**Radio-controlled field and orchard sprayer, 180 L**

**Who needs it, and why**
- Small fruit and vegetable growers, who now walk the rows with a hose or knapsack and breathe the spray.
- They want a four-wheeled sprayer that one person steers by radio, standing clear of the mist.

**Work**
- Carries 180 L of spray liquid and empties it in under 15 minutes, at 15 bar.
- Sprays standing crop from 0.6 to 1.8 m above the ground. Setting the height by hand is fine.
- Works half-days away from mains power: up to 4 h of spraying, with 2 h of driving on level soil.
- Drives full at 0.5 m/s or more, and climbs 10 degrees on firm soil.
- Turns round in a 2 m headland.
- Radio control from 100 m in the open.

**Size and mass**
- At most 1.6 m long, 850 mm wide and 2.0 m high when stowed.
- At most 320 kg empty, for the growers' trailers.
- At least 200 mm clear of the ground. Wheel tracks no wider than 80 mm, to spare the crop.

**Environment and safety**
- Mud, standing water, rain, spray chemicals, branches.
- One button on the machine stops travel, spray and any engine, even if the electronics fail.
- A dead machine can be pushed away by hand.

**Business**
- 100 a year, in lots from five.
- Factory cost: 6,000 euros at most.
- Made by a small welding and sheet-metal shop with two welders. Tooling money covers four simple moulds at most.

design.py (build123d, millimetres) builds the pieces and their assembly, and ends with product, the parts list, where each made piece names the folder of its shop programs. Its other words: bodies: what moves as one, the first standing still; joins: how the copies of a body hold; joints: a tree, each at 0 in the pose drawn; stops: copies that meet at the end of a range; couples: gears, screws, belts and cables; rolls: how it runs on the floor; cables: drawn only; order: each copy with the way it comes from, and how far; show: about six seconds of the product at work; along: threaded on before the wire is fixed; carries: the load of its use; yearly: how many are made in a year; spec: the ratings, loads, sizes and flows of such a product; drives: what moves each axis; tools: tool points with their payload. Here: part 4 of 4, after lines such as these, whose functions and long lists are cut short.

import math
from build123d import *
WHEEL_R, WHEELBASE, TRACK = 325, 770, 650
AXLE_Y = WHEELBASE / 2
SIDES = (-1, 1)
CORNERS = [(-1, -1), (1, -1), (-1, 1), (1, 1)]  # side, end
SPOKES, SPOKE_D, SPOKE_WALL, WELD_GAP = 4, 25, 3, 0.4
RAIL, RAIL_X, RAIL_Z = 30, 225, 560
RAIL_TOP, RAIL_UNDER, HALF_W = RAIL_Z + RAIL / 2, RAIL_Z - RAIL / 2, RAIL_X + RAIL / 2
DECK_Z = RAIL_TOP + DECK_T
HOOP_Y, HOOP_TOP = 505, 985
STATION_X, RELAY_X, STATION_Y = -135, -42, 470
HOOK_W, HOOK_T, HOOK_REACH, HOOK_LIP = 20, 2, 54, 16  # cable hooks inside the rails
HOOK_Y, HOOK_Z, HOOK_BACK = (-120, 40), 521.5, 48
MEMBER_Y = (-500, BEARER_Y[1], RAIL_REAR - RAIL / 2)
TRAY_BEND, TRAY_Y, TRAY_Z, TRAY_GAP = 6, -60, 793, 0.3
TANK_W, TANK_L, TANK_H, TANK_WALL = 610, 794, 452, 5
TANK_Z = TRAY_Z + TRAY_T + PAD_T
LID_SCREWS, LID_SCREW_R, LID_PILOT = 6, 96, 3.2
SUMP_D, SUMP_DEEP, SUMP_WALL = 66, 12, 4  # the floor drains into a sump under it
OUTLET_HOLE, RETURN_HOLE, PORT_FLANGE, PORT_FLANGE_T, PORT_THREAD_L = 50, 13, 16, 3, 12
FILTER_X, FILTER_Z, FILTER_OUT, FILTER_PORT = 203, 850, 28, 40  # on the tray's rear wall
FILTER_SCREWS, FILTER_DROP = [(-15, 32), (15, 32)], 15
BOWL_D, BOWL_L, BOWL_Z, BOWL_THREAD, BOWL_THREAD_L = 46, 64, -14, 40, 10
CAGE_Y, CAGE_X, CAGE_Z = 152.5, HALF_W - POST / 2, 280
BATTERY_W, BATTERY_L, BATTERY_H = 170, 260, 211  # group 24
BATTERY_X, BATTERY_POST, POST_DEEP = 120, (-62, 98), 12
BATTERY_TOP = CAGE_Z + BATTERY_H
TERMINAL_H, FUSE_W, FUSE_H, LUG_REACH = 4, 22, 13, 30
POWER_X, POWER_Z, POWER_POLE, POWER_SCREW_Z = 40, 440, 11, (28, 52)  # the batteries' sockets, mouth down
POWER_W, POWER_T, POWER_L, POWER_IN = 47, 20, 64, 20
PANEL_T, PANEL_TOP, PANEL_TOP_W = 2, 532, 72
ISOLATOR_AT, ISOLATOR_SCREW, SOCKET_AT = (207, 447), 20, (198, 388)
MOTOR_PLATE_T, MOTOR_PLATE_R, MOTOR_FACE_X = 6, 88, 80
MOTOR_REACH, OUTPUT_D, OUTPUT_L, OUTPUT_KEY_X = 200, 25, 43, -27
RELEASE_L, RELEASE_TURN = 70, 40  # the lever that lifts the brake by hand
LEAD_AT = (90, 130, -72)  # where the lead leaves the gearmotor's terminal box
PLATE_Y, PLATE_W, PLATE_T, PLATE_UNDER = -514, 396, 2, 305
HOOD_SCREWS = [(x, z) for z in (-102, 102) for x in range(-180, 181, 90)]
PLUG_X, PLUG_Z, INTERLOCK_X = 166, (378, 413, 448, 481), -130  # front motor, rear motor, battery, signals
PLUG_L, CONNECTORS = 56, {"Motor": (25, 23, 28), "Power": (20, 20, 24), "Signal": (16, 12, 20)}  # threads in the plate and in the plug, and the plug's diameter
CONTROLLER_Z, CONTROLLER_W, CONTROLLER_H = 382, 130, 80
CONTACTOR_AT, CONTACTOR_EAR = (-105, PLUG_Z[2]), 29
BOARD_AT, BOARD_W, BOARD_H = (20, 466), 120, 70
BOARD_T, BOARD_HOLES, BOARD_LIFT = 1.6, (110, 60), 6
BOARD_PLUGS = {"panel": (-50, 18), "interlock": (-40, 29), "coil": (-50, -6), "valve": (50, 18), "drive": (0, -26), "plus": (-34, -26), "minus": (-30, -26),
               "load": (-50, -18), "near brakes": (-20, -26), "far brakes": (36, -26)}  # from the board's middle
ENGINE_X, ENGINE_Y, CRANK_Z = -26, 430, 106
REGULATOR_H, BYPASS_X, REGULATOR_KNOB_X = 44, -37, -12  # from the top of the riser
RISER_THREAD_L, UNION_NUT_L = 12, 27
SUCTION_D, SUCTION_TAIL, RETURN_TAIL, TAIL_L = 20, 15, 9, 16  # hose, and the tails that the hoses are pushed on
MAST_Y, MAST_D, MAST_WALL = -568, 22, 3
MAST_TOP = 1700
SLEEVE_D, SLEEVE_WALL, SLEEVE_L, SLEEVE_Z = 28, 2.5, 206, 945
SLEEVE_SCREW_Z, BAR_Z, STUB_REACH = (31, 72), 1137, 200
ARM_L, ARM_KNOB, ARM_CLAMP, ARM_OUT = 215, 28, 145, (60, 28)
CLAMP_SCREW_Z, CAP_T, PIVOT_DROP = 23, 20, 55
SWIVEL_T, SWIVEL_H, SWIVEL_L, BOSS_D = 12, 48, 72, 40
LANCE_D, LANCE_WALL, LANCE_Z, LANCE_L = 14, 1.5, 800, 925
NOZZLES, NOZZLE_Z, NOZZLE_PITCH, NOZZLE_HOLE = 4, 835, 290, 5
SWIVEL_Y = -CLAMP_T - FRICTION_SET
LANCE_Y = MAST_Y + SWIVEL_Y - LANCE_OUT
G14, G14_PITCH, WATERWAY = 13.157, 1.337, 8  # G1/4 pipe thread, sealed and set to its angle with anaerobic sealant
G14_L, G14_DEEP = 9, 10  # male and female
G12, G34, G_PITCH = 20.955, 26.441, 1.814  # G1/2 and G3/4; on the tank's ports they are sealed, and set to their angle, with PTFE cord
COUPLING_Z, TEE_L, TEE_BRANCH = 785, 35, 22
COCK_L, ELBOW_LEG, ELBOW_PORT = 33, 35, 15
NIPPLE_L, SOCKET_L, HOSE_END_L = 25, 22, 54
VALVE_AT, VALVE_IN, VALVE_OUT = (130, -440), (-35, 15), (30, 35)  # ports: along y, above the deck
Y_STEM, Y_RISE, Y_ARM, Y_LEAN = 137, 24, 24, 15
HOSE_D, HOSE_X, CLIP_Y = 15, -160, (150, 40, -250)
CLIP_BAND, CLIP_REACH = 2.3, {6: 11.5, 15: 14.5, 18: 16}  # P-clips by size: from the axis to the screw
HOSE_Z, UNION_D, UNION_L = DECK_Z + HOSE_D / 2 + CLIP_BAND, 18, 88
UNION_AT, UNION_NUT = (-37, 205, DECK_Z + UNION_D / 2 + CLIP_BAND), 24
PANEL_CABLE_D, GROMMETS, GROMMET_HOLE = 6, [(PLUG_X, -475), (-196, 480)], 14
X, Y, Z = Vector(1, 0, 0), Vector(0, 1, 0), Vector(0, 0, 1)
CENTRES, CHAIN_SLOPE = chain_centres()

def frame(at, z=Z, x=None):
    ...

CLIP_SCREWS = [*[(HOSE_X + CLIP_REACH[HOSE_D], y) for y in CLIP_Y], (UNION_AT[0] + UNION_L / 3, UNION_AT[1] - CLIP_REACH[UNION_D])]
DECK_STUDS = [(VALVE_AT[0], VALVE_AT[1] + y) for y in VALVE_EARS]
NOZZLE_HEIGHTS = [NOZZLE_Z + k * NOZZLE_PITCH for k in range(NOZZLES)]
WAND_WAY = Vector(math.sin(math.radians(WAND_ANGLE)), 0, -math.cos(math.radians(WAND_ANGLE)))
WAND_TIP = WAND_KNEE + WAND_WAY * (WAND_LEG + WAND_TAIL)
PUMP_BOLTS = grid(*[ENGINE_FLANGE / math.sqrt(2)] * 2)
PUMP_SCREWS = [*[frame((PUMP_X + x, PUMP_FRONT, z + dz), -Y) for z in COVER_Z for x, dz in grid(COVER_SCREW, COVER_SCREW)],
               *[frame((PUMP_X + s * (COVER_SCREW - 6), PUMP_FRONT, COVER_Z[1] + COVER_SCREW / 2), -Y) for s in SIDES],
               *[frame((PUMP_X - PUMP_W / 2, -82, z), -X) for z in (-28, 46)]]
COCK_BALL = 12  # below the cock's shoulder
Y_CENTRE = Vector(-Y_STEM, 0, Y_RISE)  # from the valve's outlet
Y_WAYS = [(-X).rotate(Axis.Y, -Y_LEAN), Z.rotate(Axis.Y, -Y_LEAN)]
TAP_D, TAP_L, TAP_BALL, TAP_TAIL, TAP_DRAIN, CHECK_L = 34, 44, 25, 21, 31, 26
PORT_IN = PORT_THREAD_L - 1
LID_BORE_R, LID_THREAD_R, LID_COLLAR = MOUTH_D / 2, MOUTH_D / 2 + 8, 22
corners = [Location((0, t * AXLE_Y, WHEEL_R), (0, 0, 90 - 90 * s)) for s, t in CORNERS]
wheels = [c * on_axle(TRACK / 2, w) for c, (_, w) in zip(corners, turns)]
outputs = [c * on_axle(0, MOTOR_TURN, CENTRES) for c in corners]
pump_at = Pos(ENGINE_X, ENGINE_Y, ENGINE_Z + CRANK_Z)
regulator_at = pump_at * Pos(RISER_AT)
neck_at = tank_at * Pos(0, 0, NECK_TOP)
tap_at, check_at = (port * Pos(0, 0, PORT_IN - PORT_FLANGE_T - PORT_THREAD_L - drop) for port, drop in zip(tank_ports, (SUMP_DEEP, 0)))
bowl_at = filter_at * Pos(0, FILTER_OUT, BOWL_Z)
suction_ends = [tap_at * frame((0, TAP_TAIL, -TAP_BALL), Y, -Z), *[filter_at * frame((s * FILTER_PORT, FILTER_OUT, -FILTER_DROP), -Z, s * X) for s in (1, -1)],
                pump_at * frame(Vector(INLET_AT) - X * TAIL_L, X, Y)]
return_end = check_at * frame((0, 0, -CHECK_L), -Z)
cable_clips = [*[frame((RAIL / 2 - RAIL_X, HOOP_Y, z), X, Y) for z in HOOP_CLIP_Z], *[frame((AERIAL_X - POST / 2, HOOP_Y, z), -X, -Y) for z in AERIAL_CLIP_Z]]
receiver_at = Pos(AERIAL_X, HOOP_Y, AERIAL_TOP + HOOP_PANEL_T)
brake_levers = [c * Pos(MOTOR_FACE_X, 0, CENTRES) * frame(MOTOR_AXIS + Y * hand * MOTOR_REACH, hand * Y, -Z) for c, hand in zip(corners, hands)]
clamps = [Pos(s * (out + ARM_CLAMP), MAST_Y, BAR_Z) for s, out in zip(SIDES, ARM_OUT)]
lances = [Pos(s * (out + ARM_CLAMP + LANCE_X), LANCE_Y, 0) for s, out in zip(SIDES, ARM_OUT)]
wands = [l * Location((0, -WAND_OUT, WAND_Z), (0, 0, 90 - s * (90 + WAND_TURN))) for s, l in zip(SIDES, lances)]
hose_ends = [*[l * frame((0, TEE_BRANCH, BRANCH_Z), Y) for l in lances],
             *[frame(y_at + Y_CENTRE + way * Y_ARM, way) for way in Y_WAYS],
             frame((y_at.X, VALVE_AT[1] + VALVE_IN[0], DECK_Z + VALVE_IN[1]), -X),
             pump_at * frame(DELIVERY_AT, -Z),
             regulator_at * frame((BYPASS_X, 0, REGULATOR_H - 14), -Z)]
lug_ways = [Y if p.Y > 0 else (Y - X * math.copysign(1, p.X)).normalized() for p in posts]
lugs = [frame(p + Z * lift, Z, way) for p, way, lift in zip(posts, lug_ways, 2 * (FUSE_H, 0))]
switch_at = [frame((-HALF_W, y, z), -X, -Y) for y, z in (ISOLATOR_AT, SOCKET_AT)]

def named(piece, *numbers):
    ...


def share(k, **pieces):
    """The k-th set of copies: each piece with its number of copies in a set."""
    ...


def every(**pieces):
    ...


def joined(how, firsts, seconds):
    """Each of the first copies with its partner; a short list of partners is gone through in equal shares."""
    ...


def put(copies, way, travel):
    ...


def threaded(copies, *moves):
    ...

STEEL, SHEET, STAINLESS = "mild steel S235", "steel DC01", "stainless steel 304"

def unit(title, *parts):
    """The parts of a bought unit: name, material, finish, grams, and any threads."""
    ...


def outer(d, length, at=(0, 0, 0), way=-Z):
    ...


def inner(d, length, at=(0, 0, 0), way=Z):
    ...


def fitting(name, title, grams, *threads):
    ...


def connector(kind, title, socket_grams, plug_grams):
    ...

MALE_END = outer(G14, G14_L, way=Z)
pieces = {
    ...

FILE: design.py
    **unit("pressure regulating valve G1/2, 0.5 to 2 MPa, with bypass and union nut",
           ("Regulator", "brass", "brass", 480, inner(G14, G14_DEEP, (BYPASS_X, 0, REGULATOR_H - 14))),
           ("Regulator knob", "PA6", "#c0281e plastic", 30), ("Regulator nut", "brass", "#c0281e paint", 70, inner(G12, RISER_THREAD_L, (0, 0, 1)))),
    **unit("solenoid valve G1/4, 24 V 12 W, 2 MPa, normally shut",
           ("Spray valve", "PA6-GF30", "black plastic", 350, *[inner(G14, G14_DEEP, (-25, y, z), X) for y, z in (VALVE_IN, VALVE_OUT)]),
           ("Valve coil", "PA6-GF30", "black plastic", 150)),
    **unit("crimped hose end G1/4 for 8.5 mm spray hose", ("Hose end", "brass", "brass", 58, outer(G14, G14_L)), ("Ferrule", STAINLESS, "stainless steel", 20)),
    **unit("crimped hose union for 8.5 mm spray hose", ("Hose union", "brass", "brass", 30), ("Union ferrule", STAINLESS, "stainless steel", 18)),
    **fitting("Y piece", "Y branch G1/4", 365, outer(G14, G14_L, way=X), *[inner(G14, G14_DEEP, Y_CENTRE + way * Y_ARM, -way) for way in Y_WAYS]),
    **unit("lance coupling G1/4 with a 14 mm solder socket", ("Coupling", "brass", "chrome", 29, inner(G14, G14_DEEP))),
    **fitting("Tee", "street tee G1/4", 88, MALE_END, inner(G14, G14_DEEP, (0, 0, -TEE_L)), inner(G14, G14_DEEP, (0, TEE_BRANCH, -TEE_BRANCH), -Y)),
    **unit("mini ball valve G1/4, male to female, 2 MPa", ("Cock", "brass", "brass", 60, MALE_END, inner(G14, G14_DEEP, (0, 0, -COCK_L))), ("Cock handle", "brass", "brass", 12)),
    **fitting("Elbow", "long street elbow G1/4", 86, outer(G14, G14_L, (0, 0, ELBOW_LEG), Z), inner(G14, G14_DEEP, (0, -ELBOW_PORT, 0), Y)),
    **fitting("Nipple", "extension G1/4 x 25", 40, MALE_END, inner(G14, G14_DEEP, (0, 0, -NIPPLE_L))),
    **unit("wand union G1/4 with a 10 mm solder socket", ("Wand socket", "brass", "chrome", 37, MALE_END)),
    **unit("clamp-on nozzle with seal for a 14 mm lance, tip 1.2 mm", ("Nozzle body", "acetal (POM)", "black plastic", 27), ("Nozzle cap", STAINLESS, "stainless steel", 40)),
    **unit("hollow-cone side nozzle 1.2 mm, to solder on 10 mm tube", ("Side nozzle", "brass", "chrome", 68)),
    **unit("hollow-cone end nozzle 1.2 mm, to solder on 10 mm tube", ("End nozzle", "brass", "chrome", 60)),
    **unit("spin-weld sump fitting 50 with G3/4 outlet, flush", ("Tank outlet", "HDPE", "white plastic", 20, outer(G34, PORT_THREAD_L, (0, 0, -PORT_FLANGE_T - SUMP_DEEP)))),
    **unit("spin-weld tank fitting G1/2, flush", ("Tank return", "HDPE", "white plastic", 7, outer(G12, PORT_THREAD_L, (0, 0, -PORT_FLANGE_T)))),
    **unit("check valve G1/2 with 9 mm hose tail, 0.3 bar", ("Check valve", "PP", "black plastic", 14, inner(G12, PORT_THREAD_L, way=-Z))),
    **unit("screw cap G3/4 with sealing disc", ("Drain cap", "PP", "black plastic", 7, inner(G34, PORT_IN, way=-Z))),
    **unit("three-way ball valve G3/4, L bore, with 15 mm hose tail",
           ("Tank cock", "PP", "black plastic", 40, inner(G34, PORT_THREAD_L, way=-Z), outer(G34, PORT_THREAD_L, (TAP_DRAIN, 0, -TAP_BALL), -X)), ("Tank cock handle", "PP", "black plastic", 8)),
    **unit("suction line filter 25 L/min, 50 mesh (0.3 mm), with 15 mm hose tails",
           ("Filter head", "PP", "black plastic", 85, outer(BOWL_THREAD, BOWL_THREAD_L, (0, FILTER_OUT, BOWL_Z)), *[inner(5, 10, (x, 0, z), Y) for x, z in FILTER_SCREWS]),
           ("Filter bowl", "PP", "black plastic", 30, inner(BOWL_THREAD, BOWL_THREAD_L, way=-Z)), ("Filter screen", STAINLESS, "stainless steel", 10)),
    **unit("foam seal for a lid ring 160, closed-cell EPDM, 3 mm", ("Lid seal", "foam", "black foam", 6)),
    **unit("vented screw lid 160 with its fixing ring and strainer basket", ("Tank lid", "PP", "#343d52 plastic", 150, inner(2 * LID_THREAD_R, 12, way=-Z)),
           ("Lid ring", "PP", "#343d52 plastic", 120, outer(2 * LID_THREAD_R, 14, (0, 0, LID_COLLAR))), ("Fill basket", "PP", "white plastic", 140)),

    **unit("sealed deep-cycle battery 12 V 80 Ah", ("Battery", "PP", "black plastic", 21000, *[inner(8, POST_DEEP, (BATTERY_POST[0], s * BATTERY_POST[1], BATTERY_H + TERMINAL_H), -Z) for s in SIDES]),
           ("Battery handle", "PP", "#d9822b plastic", 20)),
    **unit("battery post fuse 125 A, 58 V", ("Fuse", "PA6-GF30", "black plastic", 20)),
    **unit("stud fuse holder M8 with blade fuse 30 A, 32 V", ("Charge fuse", "PA6-GF30", "black plastic", 12, inner(8, 8))),
    **unit("stud fuse holder M8 with blade fuse 5 A, 32 V", ("Board fuse", "PA6-GF30", "black plastic", 12, inner(8, 8))),
    **unit("insulating boot for an M8 battery terminal", ("Terminal boot", "rubber EPDM", "black rubber", 13)),
    **unit("two-pole battery socket 120 A, keyed and shrouded", ("Battery socket", "PC", "grey plastic", 85)),
    **unit("two-pole battery plug 120 A, keyed and shrouded", ("Battery plug", "PC", "grey plastic", 85)),
    **connector("Motor", "2 x 40 A and 4 x 5 A", 55, 70), **connector("Power", "1 x 120 A", 45, 55), **connector("Signal", "8 x 2 A and screen", 18, 25),
    **unit("cable lug 16 mm2 for M8", ("Cable lug", "copper", "tinned copper", 16)),
    **unit("cable lug 16 mm2 for M10", ("Plus cable lug", "copper", "tinned copper", 16)),
    **unit("insulating shoulder washer for M8, flange 18 x 4, collar 10.3 x 1.6, epoxy glass", ("Insulating bush", "G10", "green plastic", 1.6)),
    **unit("battery isolator switch 48 V 200 A", ("Isolator", "PA6-GF30", "black plastic", 210, *[inner(5, 12, (-s * ISOLATOR_SCREW, s * ISOLATOR_SCREW, -PANEL_T), -Z) for s in SIDES],
            outer(8, 14, (-14, 12, -42))), ("Isolator lever", "aluminium", "aluminium", 35)),
    **unit("charging socket 24 V 30 A with cap, and an interlock contact that the plug opens", ("Charge socket", "PA6", "black plastic", 45, outer(16, 20))),
    **unit("brushed motor controller 24 V, 4 x 40 A, each channel with its own current limit and thermal switch input", ("Motor controller", "aluminium", "black anodised aluminium", 850)),
    **unit("DC contactor 150 A, coil 24 V 7 W", ("Contactor", "PA6-GF30", "black plastic", 260, *[outer(8, 14, (s * 13, 0, 30), Z) for s in SIDES])),
    **unit("emergency stop button 1 NC in a box with fixing ears, IP65", ("Stop station", "ABS", "yellow plastic", 115), ("Stop button", "PA6", "red plastic", 14)),
    **unit("relay with 24 V coil, 1 NC contact 400 V, in a box with fixing ears, IP65", ("Ignition relay", "ABS", "black plastic", 70)),
    **unit("radio receiver 2.4 GHz 5 V, 8 channels, with fail-safe, IP65", ("Receiver", "ABS", "black plastic", 60)),
}
pieces["Circlip"]["flexible"] = True

# ---- What moves
WHEELS, PAIR = range(1, 5), (1, 2)
WHEEL_NAMES = dict(zip(WHEELS, ("near front", "far front", "near rear", "far rear")))
CROSSBAR_HIGH = 400  # from the mast's stop; none ends it above, where the hoses come taut, or are taken off
LANCE_RANGE = [BAR_Z - PIVOT_DROP + s * (SWIVEL_H / 2 + 9.5) - z for s, z in ((1, NOZZLE_HEIGHTS[1]), (-1, NOZZLE_HEIGHTS[0]))]  # from nozzle to nozzle
# Each turn ends where a lance meets its twin, the mast, the tank or the bumper, or comes near a tyre
SWIVEL_RANGES, CROSSBAR_TURN = ([-41, 39], [-41, 34]), [-5, 10]
ARM_TURNS, LANCE_TURNS = ([-3, 59], [-59, 3]), ([-20, 63], [-63, 32])
HALVES = dict(zip(PAIR, ("near", "far")))
GEARMOTORS = dict(zip(WHEELS, ("Gearmotor left-1", "Gearmotor right-1", "Gearmotor right-2", "Gearmotor left-2")))
bodies = {"frame": named("Side rail", 1, 2), "crank": every(Crankshaft=1, Crank_key=1, Pump_input=1), "isolator": named("Isolator lever"), "stop": named("Stop button"),
          "tank cock": named("Tank cock handle"), "pressure": named("Regulator knob"), "lid": named("Tank lid"), "bowl": every(Filter_bowl=1, Filter_screen=1),
          "crossbar": every(Sleeve=1, Stub=2, Set_knob=1, Set_knob_stud=1, Lock_bolt=1) + named("Weld nut", 1, 4)}
joints = [
    {"name": "engine", "type": "hinge", "on": "frame", "moves": "crank", "at": list(pump_at.position), "axis": [0, 1, 0]},
    {"name": "isolator", "type": "hinge", "on": "frame", "moves": "isolator", "at": list(switch_at[0].position), "axis": [-1, 0, 0], "range": [0, 90], "holds_by": ["Isolator-1", "Isolator lever-1"]},
    {"name": "stop", "type": "slide", "on": "frame", "moves": "stop", "at": [STATION_X, STATION_Y, HOOP_TOP], "axis": [0, 0, -1], "range": [0, 5], "holds_by": ["Stop station-1", "Stop button-1"]},
    {"name": "tank cock", "type": "hinge", "on": "frame", "moves": "tank cock", "at": list(tap_at.position - Z * TAP_BALL), "axis": [0, 0, 1], "range": [0, 270],
     "holds_by": ["Tank cock-1", "Tank cock handle-1"]},
    # The knob screws in and out on its spring, and is drawn as turning only
    {"name": "pressure", "type": "hinge", "on": "frame", "moves": "pressure", "at": list((regulator_at * Pos(REGULATOR_KNOB_X, 0, REGULATOR_H)).position), "axis": [0, 1, 0],
     "holds_by": ["Regulator-1", "Regulator knob-1"]},
    {"name": "lid", "type": "screw", "on": "frame", "moves": "lid", "at": list(neck_at.position), "axis": [0, 0, 1], "pitch": 4, "range": [0, 1080], "comes_out": True},
    {"name": "bowl", "type": "screw", "on": "frame", "moves": "bowl", "at": list(bowl_at.position), "axis": [0, 0, -1], "pitch": 2.5, "range": [0, 1440], "comes_out": True},
    {"name": "crossbar", "type": "turn-slide", "on": "frame", "moves": "crossbar", "at": [0, MAST_Y, BAR_Z], "axis": [0, 0, 1], "range": {"slide": [0, CROSSBAR_HIGH], "turn": CROSSBAR_TURN},
     "comes_out": True, "holds_by": ["Set knob stud-1", "Mast-1"]},
]
couples, drives = [], []
# 0.8 N m at 3000 rpm and 13 A, through 80:1 (92%) and 38:15 (98%); the peak is at 35 A.
# Full, at 460 kg, a turn on the spot takes 280 N m x friction, and a slope of 10 degrees on firm soil 100 N m.
RATED_TORQUE, PEAK_TORQUE, WHEEL_SPEED = 146, 390, 89
for k, corner, lever, (s, _) in zip(WHEELS, corners, brake_levers, CORNERS):
    wheel, motor, brake = (f"{WHEEL_NAMES[k]} {part}" for part in ("wheel", "motor", "brake release"))
    at = (corner * Pos(TRACK / 2, 0, 0)).position
    bodies[wheel] = share(k, Axle=1, Bearing_inner_ring=2, Bearing_spacer=1, Sprocket_spacer=1, Thrust_ring=1, Axle_key=1, Wheel_sprocket=1, Axle_washer=1, Axle_nut=1,
                          Hub=1, Hub_cap=1, Hub_disc=1, Spoke=SPOKES, Rim=1, Tyre=1, Hub_screw=1, End_washer=1, End_bolt=1)
    bodies[motor] = share(k, Gearmotor_output=1, Motor_key=1, Motor_sprocket=1, Sprocket_screw=1)
    bodies[brake] = share(k, Brake_lever=1)
    joints += [{"name": wheel, "type": "hinge", "on": "frame", "moves": wheel, "at": list(at), "axis": [1, 0, 0]},
               {"name": motor, "type": "hinge", "on": "frame", "moves": motor, "at": list((corner * Pos(MOTOR_FACE_X, 0, CENTRES)).position), "axis": [1, 0, 0]},
               {"name": brake, "type": "hinge", "on": "frame", "moves": brake, "at": list(lever.position), "axis": [0, s, 0], "range": [0, RELEASE_TURN],
                "holds_by": [GEARMOTORS[k], f"Brake lever-{k}"]}]
    couples.append({"follows": motor, "drive": wheel, "between": share(k, Motor_sprocket=1, Wheel_sprocket=1), "belt": f"Chain-{k}"})
    drives.append({"joint": wheel, "by": [GEARMOTORS[k], f"Gearmotor output-{k}"], "rated": RATED_TORQUE, "peak": PEAK_TORQUE, "speed": WHEEL_SPEED, "brake": True})
for k, s, out, clamp, lance in zip(PAIR, SIDES, ARM_OUT, clamps, lances):
    arm, swivel, pipe, cock = (f"{HALVES[k]} {part}" for part in ("arm", "swivel", "lance", "cock"))
    bodies[arm] = share(k + 1, Weld_nut=1, Set_knob=1, Set_knob_stud=1) + share(
        k, Arm=1, Bar_clamp=1, Clamp_cap=1, Clamp_top_screw=1, Clamp_top_washer=2, Clamp_wing_nut=1, Clamp_screw=2, Clamp_washer=4, Clamp_nut=2,
        Pivot_bolt=1, Pivot_washer=1, Pivot_wing_nut=1)
    bodies[swivel] = share(k, Swivel=1, Friction_washer=1, Jaw=1, Jaw_nut=1, Jaw_knob=1, Jaw_knob_stud=1)
    bodies[pipe] = share(k, Lance=1, Lance_plug=1, Nozzle_body=NOZZLES, Nozzle_cap=NOZZLES, Coupling=1, Tee=1, Cock=1, Elbow=2, Nipple=1, Wand_socket=1, Wand=1,
                         Side_nozzle=1, End_nozzle=1, Hose_end=1, Ferrule=1)
    bodies[cock] = share(k, Cock_handle=1)
    pivot = clamp.position + Vector(0, SWIVEL_Y, -PIVOT_DROP)
    joints += [
        {"name": arm, "type": "turn-slide", "on": "crossbar", "moves": arm, "at": list(clamp.position), "axis": [s, 0, 0],
         "range": {"slide": [SLEEVE_D / 2 - out, STUB_REACH - out - 2 * ARM_KNOB], "turn": ARM_TURNS[k - 1]}, "comes_out": True, "holds_by": [f"Set knob stud-{k + 1}", f"Stub-{k}"]},
        {"name": swivel, "type": "hinge", "on": arm, "moves": swivel, "at": list(pivot), "axis": [0, s, 0], "range": SWIVEL_RANGES[k - 1], "holds_by": share(k, Friction_washer=1, Bar_clamp=1)},
        {"name": pipe, "type": "turn-slide", "on": swivel, "moves": pipe, "at": [lance.position.X, LANCE_Y, pivot.Z], "axis": [0, 0, 1],
         "range": {"slide": LANCE_RANGE, "turn": LANCE_TURNS[k - 1]}, "holds_by": share(k, Jaw=1, Lance=1)},
        {"name": cock, "type": "hinge", "on": pipe, "moves": cock, "at": [lance.position.X, LANCE_Y, COUPLING_Z - TEE_L - COCK_BALL], "axis": [s, 0, 0], "range": [0, 90],
         "holds_by": share(k, Cock=1, Cock_handle=1)},
    ]

rails, cage_posts, guard_posts, tray_posts = every(Side_rail=2), every(Cage_post=4), every(Guard_post=4), every(Tray_post=4)
hoop_posts = every(Hoop_post_near=1, Hoop_post_far=1)
# Steel is MIG welded, the sleeves dressed flush; studs are welded by capacitor discharge, the lances' plugs and the mast's stop by TIG; the lances' fittings are silver soldered with a torch
joins = [
    *[j for rail in rails for j in joined("weld", every(Bumper=1, Cross_member=3, Axle_member=2, Mast_plate=1), [rail])],
    *joined("weld", every(Crush_sleeve=4), 2 * rails), *joined("weld", every(Cable_hook=4), 2 * rails),
    *joined("weld", every(Drive_lug=8), every(Axle_member=2)), *joined("weld", named("Drive lug", 2, 4, 6, 8), 2 * rails),
    *joined("weld", every(Weld_stud=2), named("Cross member")), *joined("weld", every(Cross_member=3, Axle_member=2), named("Deck")),
    *joined("weld", every(Mast_foot=1, Bumper=1), named("Mast plate")), *joined("press", named("Mast plug"), named("Mast")),
    *joined("weld", hoop_posts, rails), *joined("weld", hoop_posts + named("Hoop panel"), named("Hoop top")), *joined("weld", named("Corner post"), rails),
    *joined("weld", every(Hoop_top=1, Aerial_plate=1), named("Aerial post")), *joined("weld", named("Mast stop"), named("Mast")),
    *joined("weld", tray_posts, named("Axle member") + named("Cross member", 2)), *joined("weld", tray_posts, every(Tray_bearer=2)),
    *[j for other in every(Tray_bearer=2, Tray_rib=1, Tray=1) for j in joined("weld", every(Tray_runner=2), [other])],
    *joined("weld", guard_posts, every(Tray_bearer=2)), *joined("weld", guard_posts, 2 * every(Guard_top=2)),
    *joined("weld", every(Tray_bearer=2, Tray_rib=1, Corner_post=1, Guard_post=4), named("Tray")),
    *joined("weld", cage_posts, 2 * rails), *joined("weld", cage_posts, every(Cage_cross=2)), *joined("weld", every(Post_sleeve=4), cage_posts),
    *joined("weld", cage_posts, 2 * every(Cage_side=2)), *joined("weld", cage_posts, 2 * every(Cage_tie=2)),
    *joined("weld", every(Floor_boss=8), every(Cage_cross=2)), *joined("weld", every(Catch_boss=4), every(Cage_cross=2)), *joined("weld", rails, named("Hold-down bar")), *joined("weld", named("Socket plate"), named("Cross member", 2)),
    *joined("weld", every(Switch_panel=1, Side_panel=1), cage_posts[2:]),
    *joined("glue", named("Hold-down pad", 1, 2), named("Hold-down bar")), *joined("press", every(Battery_plug=2), every(Battery_socket=2)),
    *joined("press", named("Terminal boot", 1, 3, 2, 4), every(Fuse_bolt=2, Terminal_bolt=2)),
    *joined("press", every(Guard_plug=4), 2 * every(Guard_top=2)), *joined("press", every(Rail_plug=4), rails + 2 * named("Hoop top")), *joined("press", every(Bumper_plug=2), named("Bumper")),
    *joined("snap", every(Grommet=2), named("Deck")), *joined("clamp", named("Union clip"), named("Union ferrule", 2)),
    *[j for a, b in (("Leg", "Axle tube"), ("Leg", "Top plate"), ("Motor plate", "Axle tube"), ("Motor plate", "Top plate")) for j in joined("weld", named(a, *WHEELS), named(b, *WHEELS))],
    *joined("glue", named("Bearing outer ring", 2, 4, 6, 8), every(Axle_tube=4)),  # retaining compound, which sets once the axle's nut is tight: it stops creep, and keeps water out
    *joined("weld", every(Hub_disc=4), every(Hub=4)), *joined("weld", every(Hub_cap=4), every(Hub=4)),
    *[j for other in ("Hub", "Hub disc", "Rim") for j in joined("weld", every(Spoke=16), named(other, *WHEELS))],
    *joined("overmould", every(Tyre=4), every(Rim=4)),
    *joined("weld", every(Box_side_near=1, Box_side_far=1), named("Box wrapper")),
    *joined("press", every(Hood_standoff=len(HOOD_SCREWS), Board_standoff=4, Ear_stud=4), named("Control plate")), *joined("press", every(Deck_stud=len(DECK_STUDS)), named("Deck")),
    *joined("glue", every(Tank_pad=3, Tank_chock=8), named("Tray")), *joined("rests", 3 * named("Tank"), every(Tank_pad=3)),
    *joined("weld", every(Tank_outlet=1, Tank_return=1), named("Tank")), *joined("glue", every(Friction_washer=2), every(Swivel=2)),
    *joined("weld", every(Stub=2) + named("Weld nut", 1, 4), named("Sleeve")), *joined("weld", named("Weld nut", 2, 3), every(Arm=2)),
    *joined("weld", every(Lance_plug=2), every(Lance=2)), *joined("solder", every(Coupling=2), every(Lance=2)), *joined("clamp", every(Nozzle_body=2 * NOZZLES), every(Lance=2)),
    *[j for piece in ("Wand socket", "Side nozzle", "End nozzle") for j in joined("solder", named(piece, *PAIR), every(Wand=2))],
]


# ---- Order of assembly
def sideways(travel, **pieces):
    """Near and far copies, each from its own side; they alternate in their numbering."""
    copies = every(**pieces)
    return [put(copies[i::2], s * X, travel) for i, s in enumerate(SIDES)]


def drive_leg(k):
    s, t = CORNERS[k - 1]
    out, radial = s * X, Plane(outputs[k - 1]).x_dir
    one = lambda piece: named(piece, k)
    bearings = [share(2 * k - 1 + n, Bearing_outer_ring=1, Bearing_inner_ring=1) for n in range(2)]
    return [{"group": f"leg {k}", "steps": [
        {"put": one("Axle tube")}, put(one("Motor plate"), -out, 20), put(one("Leg"), Z, 30), put(one("Top plate"), Z, 20),
        put(named("Circlip", 2 * k), -out, 70), put(bearings[0], -out, 70), put(named("Circlip", 2 * k - 1), -out, 70),
        {"group": f"axle {k}", "steps": [{"put": one("Axle")}, put(one("Thrust ring"), -out, 240), put(bearings[1], -out, 240), put(one("Bearing spacer"), -out, 220)]},
        put([f"@axle {k}"], out, 260), put(one("Sprocket spacer"), -out, 90), put(one("Axle key"), -out, 80),
        threaded([GEARMOTORS[k], *share(k, Gearmotor_output=1, Brake_lever=1)], out * (OUTPUT_L + 1), -t * Y * 200), put(share(k, Motor_bolt=4), -out, 100),
        threaded(one("Motor key"), radial * 12, -out * 80), put(one("Motor sprocket"), -out, 80), threaded(one("Sprocket screw"), radial * 25, -out * 80),
        put(one("Wheel sprocket"), -out, 80), put(one("Axle washer"), -out, 40), put(one("Axle nut"), -out, 40),
        {"put": one("Chain"), "in_place": "wound"}]},  # it is closed by a connecting link, and drawn endless
        put([f"@leg {k}"], -Z, 320)]


def road_wheel(k):
    out, radial = CORNERS[k - 1][0] * X, Plane(wheels[k - 1]).x_dir
    return [{"group": f"wheel {k}", "steps": [
        {"put": named("Rim", k)}, *[threaded([spoke], -radial.rotate(Axis.X, out.X * n * 360 / SPOKES) * 10, out * 60) for n, spoke in enumerate(share(k, Spoke=SPOKES))],
        put(named("Hub", k), -out, 70), put(share(k, Hub_disc=1, Hub_cap=1), out, 30),
        {"put": named("Tyre", k), "in_place": "poured"}]},
        put([f"@wheel {k}"], out, 90), threaded(named("Hub screw", k), Plane(wheels[k - 1]).y_dir * 17, out * 40), put(named("End washer", k), out, 20), put(named("End bolt", k), out, 50)]


def side_arm(k):
    out, one = SIDES[k - 1] * X, lambda piece: named(piece, k)
    return [{"group": f"arm {k}", "steps": [
        {"put": one("Arm")}, put(named("Weld nut", k + 1), Z, 20), put(share(k + 1, Set_knob=1, Set_knob_stud=1), Z, 30),
        put(one("Bar clamp"), -Y, 30), put(one("Pivot bolt"), Y, 100), put(one("Clamp cap"), Y, 30),
        put(share(2 * k - 1, Clamp_top_washer=1, Clamp_washer=2), -Y, 20), put(share(k, Clamp_top_screw=1, Clamp_screw=2), -Y, 70),
        put(share(2 * k, Clamp_top_washer=1, Clamp_washer=2), Y, 30), put(share(k, Clamp_wing_nut=1, Clamp_nut=2), Y, 30),
        {"group": f"swivel {k}", "steps": [{"put": one("Swivel")}, put(share(k, Jaw_nut=1, Friction_washer=1), Y, 20)]}, put([f"@swivel {k}"], -Y, 70),
        put(one("Pivot washer"), -Y, 30), put(one("Pivot wing nut"), -Y, 30)]},
        put([f"@arm {k}"], out, 200)]


def spray_lance(k):
    one = lambda piece: named(piece, k)
    tip = Plane(wands[k - 1] * frame(WAND_TIP, WAND_WAY)).z_dir
    return [{"group": f"wand {k}", "steps": [{"put": one("Wand")}, put(one("Side nozzle"), Z, 90), put(one("End nozzle"), tip, 20), put(one("Wand socket"), Z, 20)]},
            {"group": f"lance {k}", "steps": [
                {"put": one("Lance")}, put(one("Coupling"), -Z, 20), put(one("Lance plug"), Z, 20),
                *[put(share(NOZZLES * (k - 1) + n + 1, Nozzle_body=1, Nozzle_cap=1), Z, LANCE_Z + LANCE_L + 30 - z) for n, z in enumerate(NOZZLE_HEIGHTS)],
                put(one("Tee"), -Z, 20), put(share(k, Cock=1, Cock_handle=1), -Z, 20), put(named("Elbow", 2 * k - 1), -Z, 20), put(one("Nipple"), -Y, 20),
                put(named("Elbow", 2 * k), -Y, 20), put([f"@wand {k}"], -Z, 20), put(share(k, Hose_end=1, Ferrule=1), Y, 20)]},
            put([f"@lance {k}"], -Y, 180), put(one("Jaw"), -Y, 60), put(share(k, Jaw_knob=1, Jaw_knob_stud=1), -Y, 70)]


def battery_pack(k):
    """Wired and booted on the bench; it is pushed in on the ground between the rear wheels, and jacked up into the cage."""
    out, one = SIDES[k - 1] * X, lambda piece: named(piece, k)
    return [{"group": f"battery {k}", "steps": [
        {"put": one("Battery floor")}, put(share(k, Battery=1, Battery_handle=1), Z, 40), put(one("Fuse"), Z, 20), put(share(k, Cable_lug=1, Plus_cable_lug=1), Z, 20),
        put(one("Insulating bush"), Z, 20), put(share(k, Fuse_bolt=1, Terminal_bolt=1), Z, 40), put(share(k, Terminal_boot=2), Z, 30)]},
        threaded([f"@battery {k}"], -Z * (CAGE_Z - 10), out * 50, Y * 900), put(share(k, Floor_bolt=4), -Z, 40),
        put(share(k, Battery_catch=2), -Z, 40), put(share(k, Catch_bolt=2), -Z, 40), put(one("Battery plug"), -Z, 180)]


order = [
    {"put": rails}, put(every(Crush_sleeve=4, Cross_member=3, Axle_member=2), Z, 40), put(named("Bumper"), -Y, 20), put(every(Drive_lug=8, Weld_stud=2, Cage_post=4, Cable_hook=4), -Z, 60),
    *sideways(30, Post_sleeve=4), put(every(Cage_cross=2), -Z, 40), put(every(Cage_side=2, Floor_boss=8, Catch_boss=4), -Z, 40), *sideways(40, Cage_tie=2),
    put(named("Hold-down bar") + named("Socket plate"), Z, 130), *sideways(20, Switch_panel=1, Side_panel=1),
    {"group": "deck", "steps": [{"put": named("Deck")}, put(every(Deck_stud=len(DECK_STUDS)), -Z, 20)]}, put(["@deck"], Z, 20),
    put(named("Mast plate"), Z, 20), put(named("Mast foot"), Z, 100), put(hoop_posts + tray_posts + named("Corner post"), Z, 20),
    put(every(Hoop_top=1, Tray_bearer=2), Z, 30), put(every(Tray_runner=2), Z, 30), put(named("Tray rib"), Z, 30), put(every(Hoop_panel=1, Aerial_post=1, Tray=1), Z, 30),
    *sideways(20, Guard_post=4), put(every(Guard_top=2, Aerial_plate=1), Z, 20),
    put(named("Guard plug", 1, 2), -Y, 20), put(named("Guard plug", 3, 4) + named("Rail plug", 1, 2), Y, 20),
    put(named("Rail plug", 3) + named("Bumper plug", 1), -X, 20), put(named("Rail plug", 4) + named("Bumper plug", 2), X, 20), *sideways(20, Link_plate=2),
    put(share(1, Link_screw=4), -X, 20), put(share(2, Link_screw=4), X, 20), put(named("Handle"), -Y, 20), put(every(Handle_screw=2), Y, 20), put(every(Grommet=2), Z, 20),

    # The Y piece swings wide as it is screwed in, so it goes into the valve on the bench
    {"group": "spray valve", "steps": [{"put": every(Spray_valve=1, Valve_coil=1)}, put(named("Y piece"), -X, 20)]},
    threaded(["@spray valve"], Z * 60, -Y * 280), threaded(every(Valve_nut=2), Z * 60, -Y * 280),
    *[put(share(n + 1, Hose_end=1, Ferrule=1), Plane(hose_ends[n]).z_dir, 15) for n in (2, 3, 4)], put(every(Hose_clip=len(CLIP_Y), Hose_union=1, Union_ferrule=2), Z, 20),
    put(named("Union clip"), X, 30), put(every(Clip_screw=len(CLIP_SCREWS)), Z, 20),
    {"group": "pump set", "steps": [
        {"put": named("Engine plate")}, put(every(Engine=1, Engine_shroud=1, Engine_silencer=1, Engine_tank=1, Crankshaft=1), Z, 20),
        put(every(Engine_bolt=4), -Z, 40), put(every(Engine_nut=4), Z, 12), put(named("Crank key"), Z, 20),
        put(every(Pump=1, Pump_input=1, Pump_cover=2, Pump_screw=len(PUMP_SCREWS), Pump_riser=1, Pump_inlet=1, Pump_delivery=1, Pump_gauge=1), -Y, 70),
        *[threaded(named("Pump bolt", n + 1), -Y * 26, (0, 0, 4 * z) if z > 0 else (7 * x, 0, 0)) for n, (x, z) in enumerate(PUMP_BOLTS)],
        put(every(Regulator=1, Regulator_knob=1, Regulator_nut=1), Z, 20), put(share(6, Hose_end=1, Ferrule=1), -Z, 15), put(share(7, Hose_end=1, Ferrule=1), -Z, 15),
        put(every(Buffer_foot=4, Buffer_rubber=4, Buffer_stud=4), -Z, 30), put(every(Buffer_nut=4), Z, 15)]},
    put(["@pump set"], Y, 400), put(every(Buffer_bolt=4), -Z, 20),

    put(named("Hold-down pad", 1, 2), -Z, 230), put(every(Battery_socket=2), Y, 20), put(every(Socket_screw=4), Y, 40),
    *sideways(20, Strap=2), *sideways(50, Strap_bolt=4), *[threaded(named("Strap nut", k), -s * X * 15, t * Y * 40, -Z * 200) for k, (s, t) in zip(WHEELS, CORNERS)],
    threaded(named("Isolator"), X * 10, -Z * 220), put(every(Isolator_lever=1, Charge_socket=1), -X, 30), put(every(Isolator_screw=2), -X, 30),
    threaded(named("Gland nut", 4), X * 20, -Z * 140), put(named("Charge fuse"), X, 20),
    {"group": "control case", "steps": [
        {"put": named("Control plate")}, put(every(Hood_standoff=len(HOOD_SCREWS), Board_standoff=4, Ear_stud=4, Motor_socket=4, Power_socket=2, Signal_socket=3), Y, 40),
        put(every(Motor_socket_nut=4, Power_socket_nut=2, Gland_nut=3, Motor_controller=1, Contactor=1, Control_board=1), -Y, 20),
        put(every(Ear_nut=4, Board_screw=4), -Y, 60), put(every(Board_fuse=2), -Y, 20),
        put(named("Hood gasket"), -Y, 60), put(named("Hood"), -Y, 60), put(every(Hood_screw=len(HOOD_SCREWS)), -Y, 80)]},
    put(["@control case"], -Z, 330), put(every(Plate_nut=2), -Z, 260),
    *[step for k in WHEELS for step in drive_leg(k)], put(every(Drive_screw=16), -Z, 320), put(every(Chain_case=2), -Z, 320), put(every(Case_screw=8), -Z, 320),
    put(every(Motor_plug=4, Power_plug=2, Signal_plug=3), Y, 12),
    {"group": "front box", "steps": [{"put": named("Box wrapper")}, *sideways(20, Box_side_near=1, Box_side_far=1)]},
    put(["@front box"], -Z, 330), *[threaded(named("Box bolt", k), Z * 60, s * X * 160) for k, (s, _) in zip(WHEELS, CORNERS)], put(every(Box_nut=4), -Z, 320),
    *[step for k in WHEELS for step in road_wheel(k)], *[step for k in PAIR for step in battery_pack(k)],
    put(every(Stop_station=1, Stop_button=1, Ignition_relay=1, Receiver=1), Z, 20), put(every(Station_screw=6), Z, 20),
    *[put(named(piece, *numbers), way, 15) for numbers, way in (((1, 2), X), ((3, 4), -X)) for piece in ("Cable clip", "Cable clip screw")],

    put(every(Filter_head=1, Filter_bowl=1, Filter_screen=1), Y, 20), put(every(Filter_screw=2), -Y, 20), put(every(Tank_pad=3), Z, 520), put(every(Tank_chock=8), Z, 100),
    {"group": "tank", "steps": [
        {"put": named("Tank")}, put(every(Tank_outlet=1, Tank_return=1), -Z, 20), put(named("Lid seal"), Z, 20), put(named("Lid ring"), Z, 20),
        put(every(Lid_screw=LID_SCREWS), Z, 40), put(named("Fill basket"), Z, 140), put(named("Tank lid"), Z, 40)]},
    put(["@tank"], Z, 560), threaded(every(Tank_cock=1, Tank_cock_handle=1), -Z * 25, X * 150), put(named("Drain cap"), X, 20), put(named("Check valve"), -Z, 20),
    put(named("Suction clip", 1), Y, 20), threaded(named("Suction clip", 2, 3), -Z * 80, X * 200), put(named("Return clip"), -Z, 20), put(named("Suction clip", 4), X, 20),

    {"group": "mast", "steps": [{"put": named("Mast")}, put(named("Mast stop"), Y, 20)]}, put(["@mast"], Z, 80), put(named("Mast screw"), -X, 25),
    {"group": "crossbar", "steps": [{"put": named("Sleeve")}, *sideways(20, Stub=2), put(named("Weld nut", 1, 4), -Y, 20), put(every(Set_knob=1, Set_knob_stud=1, Lock_bolt=1), -Y, 30)]},
    put(["@crossbar"], Z, MAST_TOP - SLEEVE_Z + 10), put(named("Mast plug"), Z, 20),
    *[step for k in PAIR for step in side_arm(k)], *[step for k in PAIR for step in spray_lance(k)],
]


# ---- Hoses and cables
def run(d, finish, *corners):
    """A line on the frame, straight from corner to corner and bent round each."""
    points, radius = [Vector(p) for p in corners], 3.1 * d
    ways = [(b - a).normalized() for a, b in zip(points, points[1:])]
    through = [(points[0], ways[0])]
    for corner, before, after in zip(points[1:], ways, ways[1:]):
        leg = radius * math.tan(math.radians(before.get_angle(after)) / 2)
        through += [(corner - before * leg, before), (corner + after * leg, after)][:1 if leg < 0.1 else 2]
    through.append((points[-1], ways[-1]))
    return {"d": d, "finish": finish, "through": [["frame", list(p), list(way)] for p, way in through]}


def loop(d, finish, *points):
    """A hose that hangs free: each point with the way it runs there."""
    return {"d": d, "finish": finish, "through": [["frame", list(Vector(p)), list(Vector(way).normalized())] for p, way in points]}


def hose_tip(n):
    return (hose_ends[n] * Pos(0, 0, HOSE_END_L)).position

def lance_hose(k, lead, *loop):
    """From the Y branch, in a loop under the tray that pays out as the lance is raised."""
    start, end = hose_tip(k + 1), hose_tip(k - 1)
    hose = run(HOSE_D, RED_HOSE, start, start + Y_WAYS[k - 1] * lead, *loop, end + Y * 30, end)
    for point in hose["through"][-2:]:
        point[0] = f"{HALVES[k]} lance"
    return hose


def board_plug(name):
    x, z = BOARD_PLUGS[name]
    return Vector(BOARD_AT[0] + x, PLATE_Y - BOARD_LIFT - BOARD_T, BOARD_AT[1] + z)


def to_board(name, y):
    plug = board_plug(name)
    return (plug.X, y, plug.Z), plug


def battery_lead(lug, way, pole):
    """To the battery's plug, with a drip loop; from a front post it runs under the hold-down bar, between the batteries."""
    start, side = lug.position + way * LUG_REACH + Z * 5, math.copysign(GAP_X, pole)
    over = [start + way * 30] if way == Y else [start + way * 32, (side, -18, BATTERY_TOP - 12), (side, DROP_Y, BATTERY_TOP - 12)]
    return run(9, DARK, start, *over, (pole, DROP_Y, 355), (pole, POWER_Y, 355), (pole, POWER_Y, POWER_Z + POWER_IN - POWER_L))


RED_HOSE, BLUE_HOSE, RED, DARK = "#c8202a rubber", "#1f4fb0 plastic", "red plastic", "black rubber"
CASE_Y, OVER_Z, LANE_X = PLATE_Y - 38, HOOK_Z + HOOK_T + 6, 186  # inside the hood, in the hooks, beside the motors
INSIDE_Y, OUTSIDE_Y, STUD_TIP_Y = PLATE_Y - 8, PLATE_Y + PLATE_T + PLUG_L, PLATE_Y - 43.5  # the sockets' terminals, the plugs' tails, the contactor's studs
LEAD_X, LEAD_Y, LEAD_Z = MOTOR_FACE_X + LEAD_AT[0], AXLE_Y - LEAD_AT[1], WHEEL_R + CENTRES + LEAD_AT[2]
STUD_Z, STATION_Z, CHANNEL_X = CONTROLLER_Z + CONTROLLER_H / 2 + 6, HOOP_TOP + 22, CONTROLLER_W / 2 + 10
POWER_Y, POWER_TOP, GAP_X, DROP_Y = MEMBER_Y[1] - (RAIL - POWER_T) / 2, POWER_Z + POWER_L, 14, BATTERY_POST[1] + 2 * LUG_REACH
POLES = [s * POWER_X + t * POWER_POLE for s in SIDES for t in SIDES]  # near plus and minus, far plus and minus
front_z, rear_z, power_z, signal_z = PLUG_Z
(iso_y, iso_z), (socket_y, socket_z), (coil_x, coil_z) = ISOLATOR_AT, SOCKET_AT, CONTACTOR_AT
union, (tap_tail, filter_in, filter_out, inlet_tail) = Vector(UNION_AT), (end.position for end in suction_ends)
hoop_line, aerial_line = ((clip * Pos(-CLIP_REACH[PANEL_CABLE_D], 0, PANEL_CABLE_D / 2 + CLIP_BAND)).position for clip in cable_clips[::2])
# Liquid: tank's sump -> three-way cock -> 0.3 mm filter -> pump, 20 L/min -> spray valve -> Y -> two lances. Twelve 1.2 mm tips pass 16 L/min at 15 bar;
#   the regulator returns the rest, or all with the valve shut, through a check valve to the tank's floor, and stirs it.
#   With the cock shut the filter and the pump can be opened; its third way drains the tank through a hose that is coupled in place of the cap.
# Rails and circuits; all runs but the hoses
#   24 V: two 12 V 80 Ah batteries, each with a 125 A post fuse and a plug, in series -> isolator -> contactor -> motor controller, 16 mm2; the minus returns to the controller.
#   Motors, 13 A rated: each on a channel of its own, held to 35 A, and to 13 A after 20 s or when its thermal switch opens.
#     A motor's cable has 2 x 4 mm2, two cores for the brake and two for the thermal switch.
#   24 V, a 5 A fuse on each of the contactor's studs: the board. Its brake relay feeds the four brakes, 0.5 A each, and its precharge relay fills the controller
#     through 22 ohm before the contactor closes. It reads the load stud's volts too, and keeps the brakes on if the contacts have welded.
#   Stop loop, 24 V 0.9 A: board -> charging socket's interlock -> stop button -> the coils of contactor, brake relay, precharge relay, spray valve and ignition relay.
#     Opened, it cuts the drives, drops the brakes, shuts the valve and stops the engine, whatever the processor or a generating motor does.
#   5 V, 0.5 A, made on the board: processor and receiver. The panel cable has the stop loop, the ignition relay's coil, and the receiver's three cores in a screen.
#   Ignition: the relay on the hoop joins the kill wire to the engine's case, in a two-core cable of their own that meets no other circuit.
#   24 V, 30 A fuse on the isolator's live stud: the charging socket, 4 mm2; its minus lies on the far battery's socket.
#   The transmitter is held by the operator
cables = [
    run(HOSE_D, RED_HOSE, hose_tip(5), hose_tip(5) - Z * 52, (hose_tip(5).X, union.Y, union.Z), union + X * UNION_L / 2, union - X * UNION_L / 2, (HOSE_X, union.Y, HOSE_Z), (HOSE_X, -300, HOSE_Z),
        (HOSE_X, hose_tip(4).Y, hose_tip(4).Z), hose_tip(4)),
    loop(HOSE_D, RED_HOSE, (hose_tip(6), -Z), ((-135, 285, 621), (6, -3, -1)), ((-25, 262, 654), (5, 0, 3)), (return_end.position - Z * TAIL_L, Z), (return_end.position, Z)),
    run(SUCTION_D, BLUE_HOSE, tap_tail, (filter_in.X, filter_in.Y, tap_tail.Z), filter_in),
    run(SUCTION_D, BLUE_HOSE, filter_out, filter_out - Z * 50, (filter_out.X, inlet_tail.Y, inlet_tail.Z), inlet_tail),
    lance_hose(1, 54, (-155, -335, 608), (-25, -228, 620), (-20, -245, 730)),  # 720 long; the raised lance needs 670
    lance_hose(2, 74, (62, -415, 760), (265, -215, 744), (300, -330, 752), (213, -440, 761)),  # 730 long; the raised lance needs 690

    *[run(8, DARK, (s * CHANNEL_X, CASE_Y, z), (s * PLUG_X, CASE_Y, z), (s * PLUG_X, INSIDE_Y, z)) for z in (front_z, rear_z) for s in SIDES],
    *[run(12, DARK, (s * PLUG_X, OUTSIDE_Y, front_z), (s * PLUG_X, -440, front_z), (s * LEAD_X, -300, LEAD_Z), (s * LEAD_X, -LEAD_Y, LEAD_Z)) for s in SIDES],
    *[run(12, DARK, (s * PLUG_X, OUTSIDE_Y, rear_z), (s * PLUG_X, -440, rear_z), (s * LANE_X, -380, rear_z), (s * LANE_X, -280, rear_z),
          (s * LANE_X, -180, OVER_Z), (s * LANE_X, 180, OVER_Z), (s * LEAD_X, 300, OVER_Z), (s * LEAD_X, 300, LEAD_Z), (s * LEAD_X, LEAD_Y, LEAD_Z)) for s in SIDES],
    *[battery_lead(*lead) for lead in zip(lugs, lug_ways, POLES)],
    run(9, DARK, (POLES[1], POWER_Y, POWER_TOP), (POLES[1], POWER_Y, POWER_TOP + 29), (POLES[2], POWER_Y, POWER_TOP + 29), (POLES[2], POWER_Y, POWER_TOP)),
    run(9, DARK, (POLES[0], POWER_Y, POWER_TOP), (POLES[0], POWER_Y, POWER_TOP + 29), (-115, iso_y + 14, POWER_TOP + 29), (-150, iso_y + 14, iso_z + 12), (56 - HALF_W, iso_y + 14, iso_z + 12)),
    run(9, DARK, (56 - HALF_W, iso_y - 14, iso_z + 12), (-150, iso_y - 14, iso_z + 12), (-150, iso_y - 14, OVER_Z), (-150, 140, OVER_Z), (-PLUG_X, 70, OVER_Z), (-PLUG_X, -200, OVER_Z),
        (-PLUG_X, -300, power_z), (-PLUG_X, OUTSIDE_Y, power_z)),
    run(9, RED, (-PLUG_X, INSIDE_Y, power_z), (-PLUG_X, STUD_TIP_Y, power_z), (coil_x - 17, STUD_TIP_Y, power_z)),
    run(9, RED, (coil_x + 17, STUD_TIP_Y, power_z), (-74, STUD_TIP_Y, power_z), (-57, CASE_Y, STUD_Z), (-43, CASE_Y, STUD_Z)),
    run(9, DARK, (POLES[3], POWER_Y, POWER_TOP), (POLES[3], POWER_Y, POWER_TOP + 29), (PLUG_X, POWER_Y, POWER_TOP + 29), (PLUG_X, 70, OVER_Z), (PLUG_X, -200, OVER_Z),
        (PLUG_X, -300, power_z), (PLUG_X, OUTSIDE_Y, power_z)),
    run(9, DARK, (PLUG_X, INSIDE_Y, power_z), (PLUG_X, CASE_Y, power_z), (115, CASE_Y, power_z), (75, CASE_Y, STUD_Z), (43, CASE_Y, STUD_Z)),
    run(4, RED, (20 - HALF_W, socket_y, socket_z + 3), (-193, socket_y, socket_z + 3), (-193, iso_y + 14, 415), (-193, iso_y + 14, iso_z - 8)),
    run(4, DARK, (20 - HALF_W, socket_y, socket_z - 3), (-188, socket_y, socket_z - 3), (-188, 246, socket_z - 3), (-188, 246, 517), (60, 246, 517), (60, POWER_Y + 6, 517), (60, POWER_Y + 6, POWER_TOP)),
    run(4, DARK, (20 - HALF_W, socket_y - 5, socket_z), (-176, socket_y - 5, socket_z), (-176, 152, socket_z), (-176, 152, OVER_Z), (-176, -170, OVER_Z), (-176, -220, 505),
        (-176, -442, 505), (INTERLOCK_X, -442, signal_z), (INTERLOCK_X, OUTSIDE_Y, signal_z)),
    run(3, DARK, (INTERLOCK_X, INSIDE_Y, signal_z), (INTERLOCK_X, CASE_Y + 10, signal_z), (-100, CASE_Y + 10, board_plug("interlock").Z), *to_board("interlock", CASE_Y + 10)),
    run(PANEL_CABLE_D, DARK, *reversed(to_board("panel", CASE_Y)), (-PLUG_X, CASE_Y, signal_z), (-PLUG_X, INSIDE_Y, signal_z)),
    run(PANEL_CABLE_D, DARK, (-PLUG_X, OUTSIDE_Y, signal_z), (-PLUG_X, -440, signal_z), (GROMMETS[1][0], -400, signal_z), (GROMMETS[1][0], -300, signal_z),
        (GROMMETS[1][0], -220, OVER_Z), (GROMMETS[1][0], 260, OVER_Z), (GROMMETS[1][0], 305, 505), (*GROMMETS[1], 505), (*GROMMETS[1], 600),
        (hoop_line.X, hoop_line.Y, 640), (hoop_line.X, hoop_line.Y, 905), (*GROMMETS[1], 945), (*GROMMETS[1], STATION_Z + 12), (STATION_X - 34, GROMMETS[1][1], STATION_Z + 12)),
    run(5, DARK, *reversed(to_board("valve", CASE_Y)), (PLUG_X, CASE_Y, signal_z), (PLUG_X, INSIDE_Y, signal_z)),
    run(5, DARK, (PLUG_X, OUTSIDE_Y, signal_z), (PLUG_X, -440, signal_z), (PLUG_X, -440, 514), (*GROMMETS[0], 514), (*GROMMETS[0], DECK_Z + 27), (PLUG_X, VALVE_AT[1] - 19, DECK_Z + 27)),
    run(5, DARK, (STATION_X + 34, STATION_Y, STATION_Z), (RELAY_X - 21, STATION_Y, STATION_Z)),
    run(PANEL_CABLE_D, DARK, (-115, STATION_Y + 34, STATION_Z), (-115, 524, STATION_Z), (-60, 524, 994), (aerial_line.X, aerial_line.Y, 994), (aerial_line.X, aerial_line.Y, 1240),
        (aerial_line.X + 4, HOOP_Y + 23, 1275), (aerial_line.X + 4, HOOP_Y + 23, receiver_at.position.Z)),
    run(5, DARK, (RELAY_X, STATION_Y - 28, STATION_Z), (RELAY_X, 412, STATION_Z), (-150, 412, STATION_Z), (-150, 412, 760), (-150, 480, 760), (ENGINE_X - 75, 480, 760)),
    *[run(3, RED, (coil_x + s * 13, PLATE_Y - 39, coil_z - 14), (coil_x + s * 13, y, coil_z - 14), *to_board(plug, y))
      for s, y, plug in ((-1, CASE_Y - 20, "plus"), (1, CASE_Y - 16, "load"))],
    run(3, DARK, (37, CASE_Y - 2, STUD_Z), (37, CASE_Y - 19, STUD_Z), *to_board("minus", CASE_Y - 19)),
    run(4, DARK, (coil_x + 24, CASE_Y + 14, coil_z + 14), (-60, CASE_Y + 14, coil_z + 14), *to_board("coil", CASE_Y + 14)),
    run(4, DARK, (20, CASE_Y + 10, STUD_Z - 6), *to_board("drive", CASE_Y + 10)),
    *[run(3, DARK, *reversed(to_board(f"{HALVES[k]} brakes", CASE_Y - 24)), (s * (PLUG_X - 8), CASE_Y - 24, z + 7), (s * (PLUG_X - 8), INSIDE_Y, z + 7))
      for k, s in zip(PAIR, SIDES) for z in (front_z, rear_z)],
]

product = {
    "name": "Radio-controlled sprayer, 180 L",
    "yearly": 100,
    "pieces": pieces, "bodies": bodies, "joins": joins, "joints": joints, "couples": couples, "drives": drives, "cables": cables, "order": order,
    "stops": [{"joint": "crossbar.slide", "at": 0, "between": ["Sleeve-1", "Mast stop-1"]}],
    "rolls": {"along": [0, -1, 0], "wheels": [[f"{WHEEL_NAMES[k]} wheel", f"Tyre-{k}"] for k in WHEELS]},
    "tools": [{"on": "Tank-1", "at": [0, TRAY_Y, TANK_Z + TANK_H / 2], "payload_kg": 180}],
    "carries": [{"on": ["Tank-1"], "newtons": 1800}],
    "show": [{"move": {"crossbar.slide": 170, "near arm.slide": 60, "far arm.slide": 80}, "seconds": 1.2},
             {"move": {"near swivel": 15, "far swivel": 15}, "seconds": 0.8},
             {"move": {"roll": 1500, "engine": 3600}, "seconds": 3, "steady": True},
             {"move": {"crossbar.slide": 0, "near arm.slide": 0, "far arm.slide": 0, "near swivel": 0, "far swivel": 0}, "seconds": 1}],
    "spec": {"size": [1420, 720, None], "grams": 260000, "volts": 24, "watts": 1000,
             "loads": [{"joint": f"{WHEEL_NAMES[k]} wheel", "newton_metres": PEAK_TORQUE} for k in WHEELS] + [{"in": f"Lance-{k}", "bar": 15} for k in PAIR],
             "flows": [{"of": "water", "bar": 15, "in": list(hose_tip(k - 1) - Y * 2), "out": list((wand * Pos(WAND_TIP + WAND_WAY * 17)).position),
                        "open": {f"{HALVES[k]} cock": 0}, "shut": {f"{HALVES[k]} cock": 90}, "bore": 1.2} for k, wand in zip(PAIR, wands)]},
}
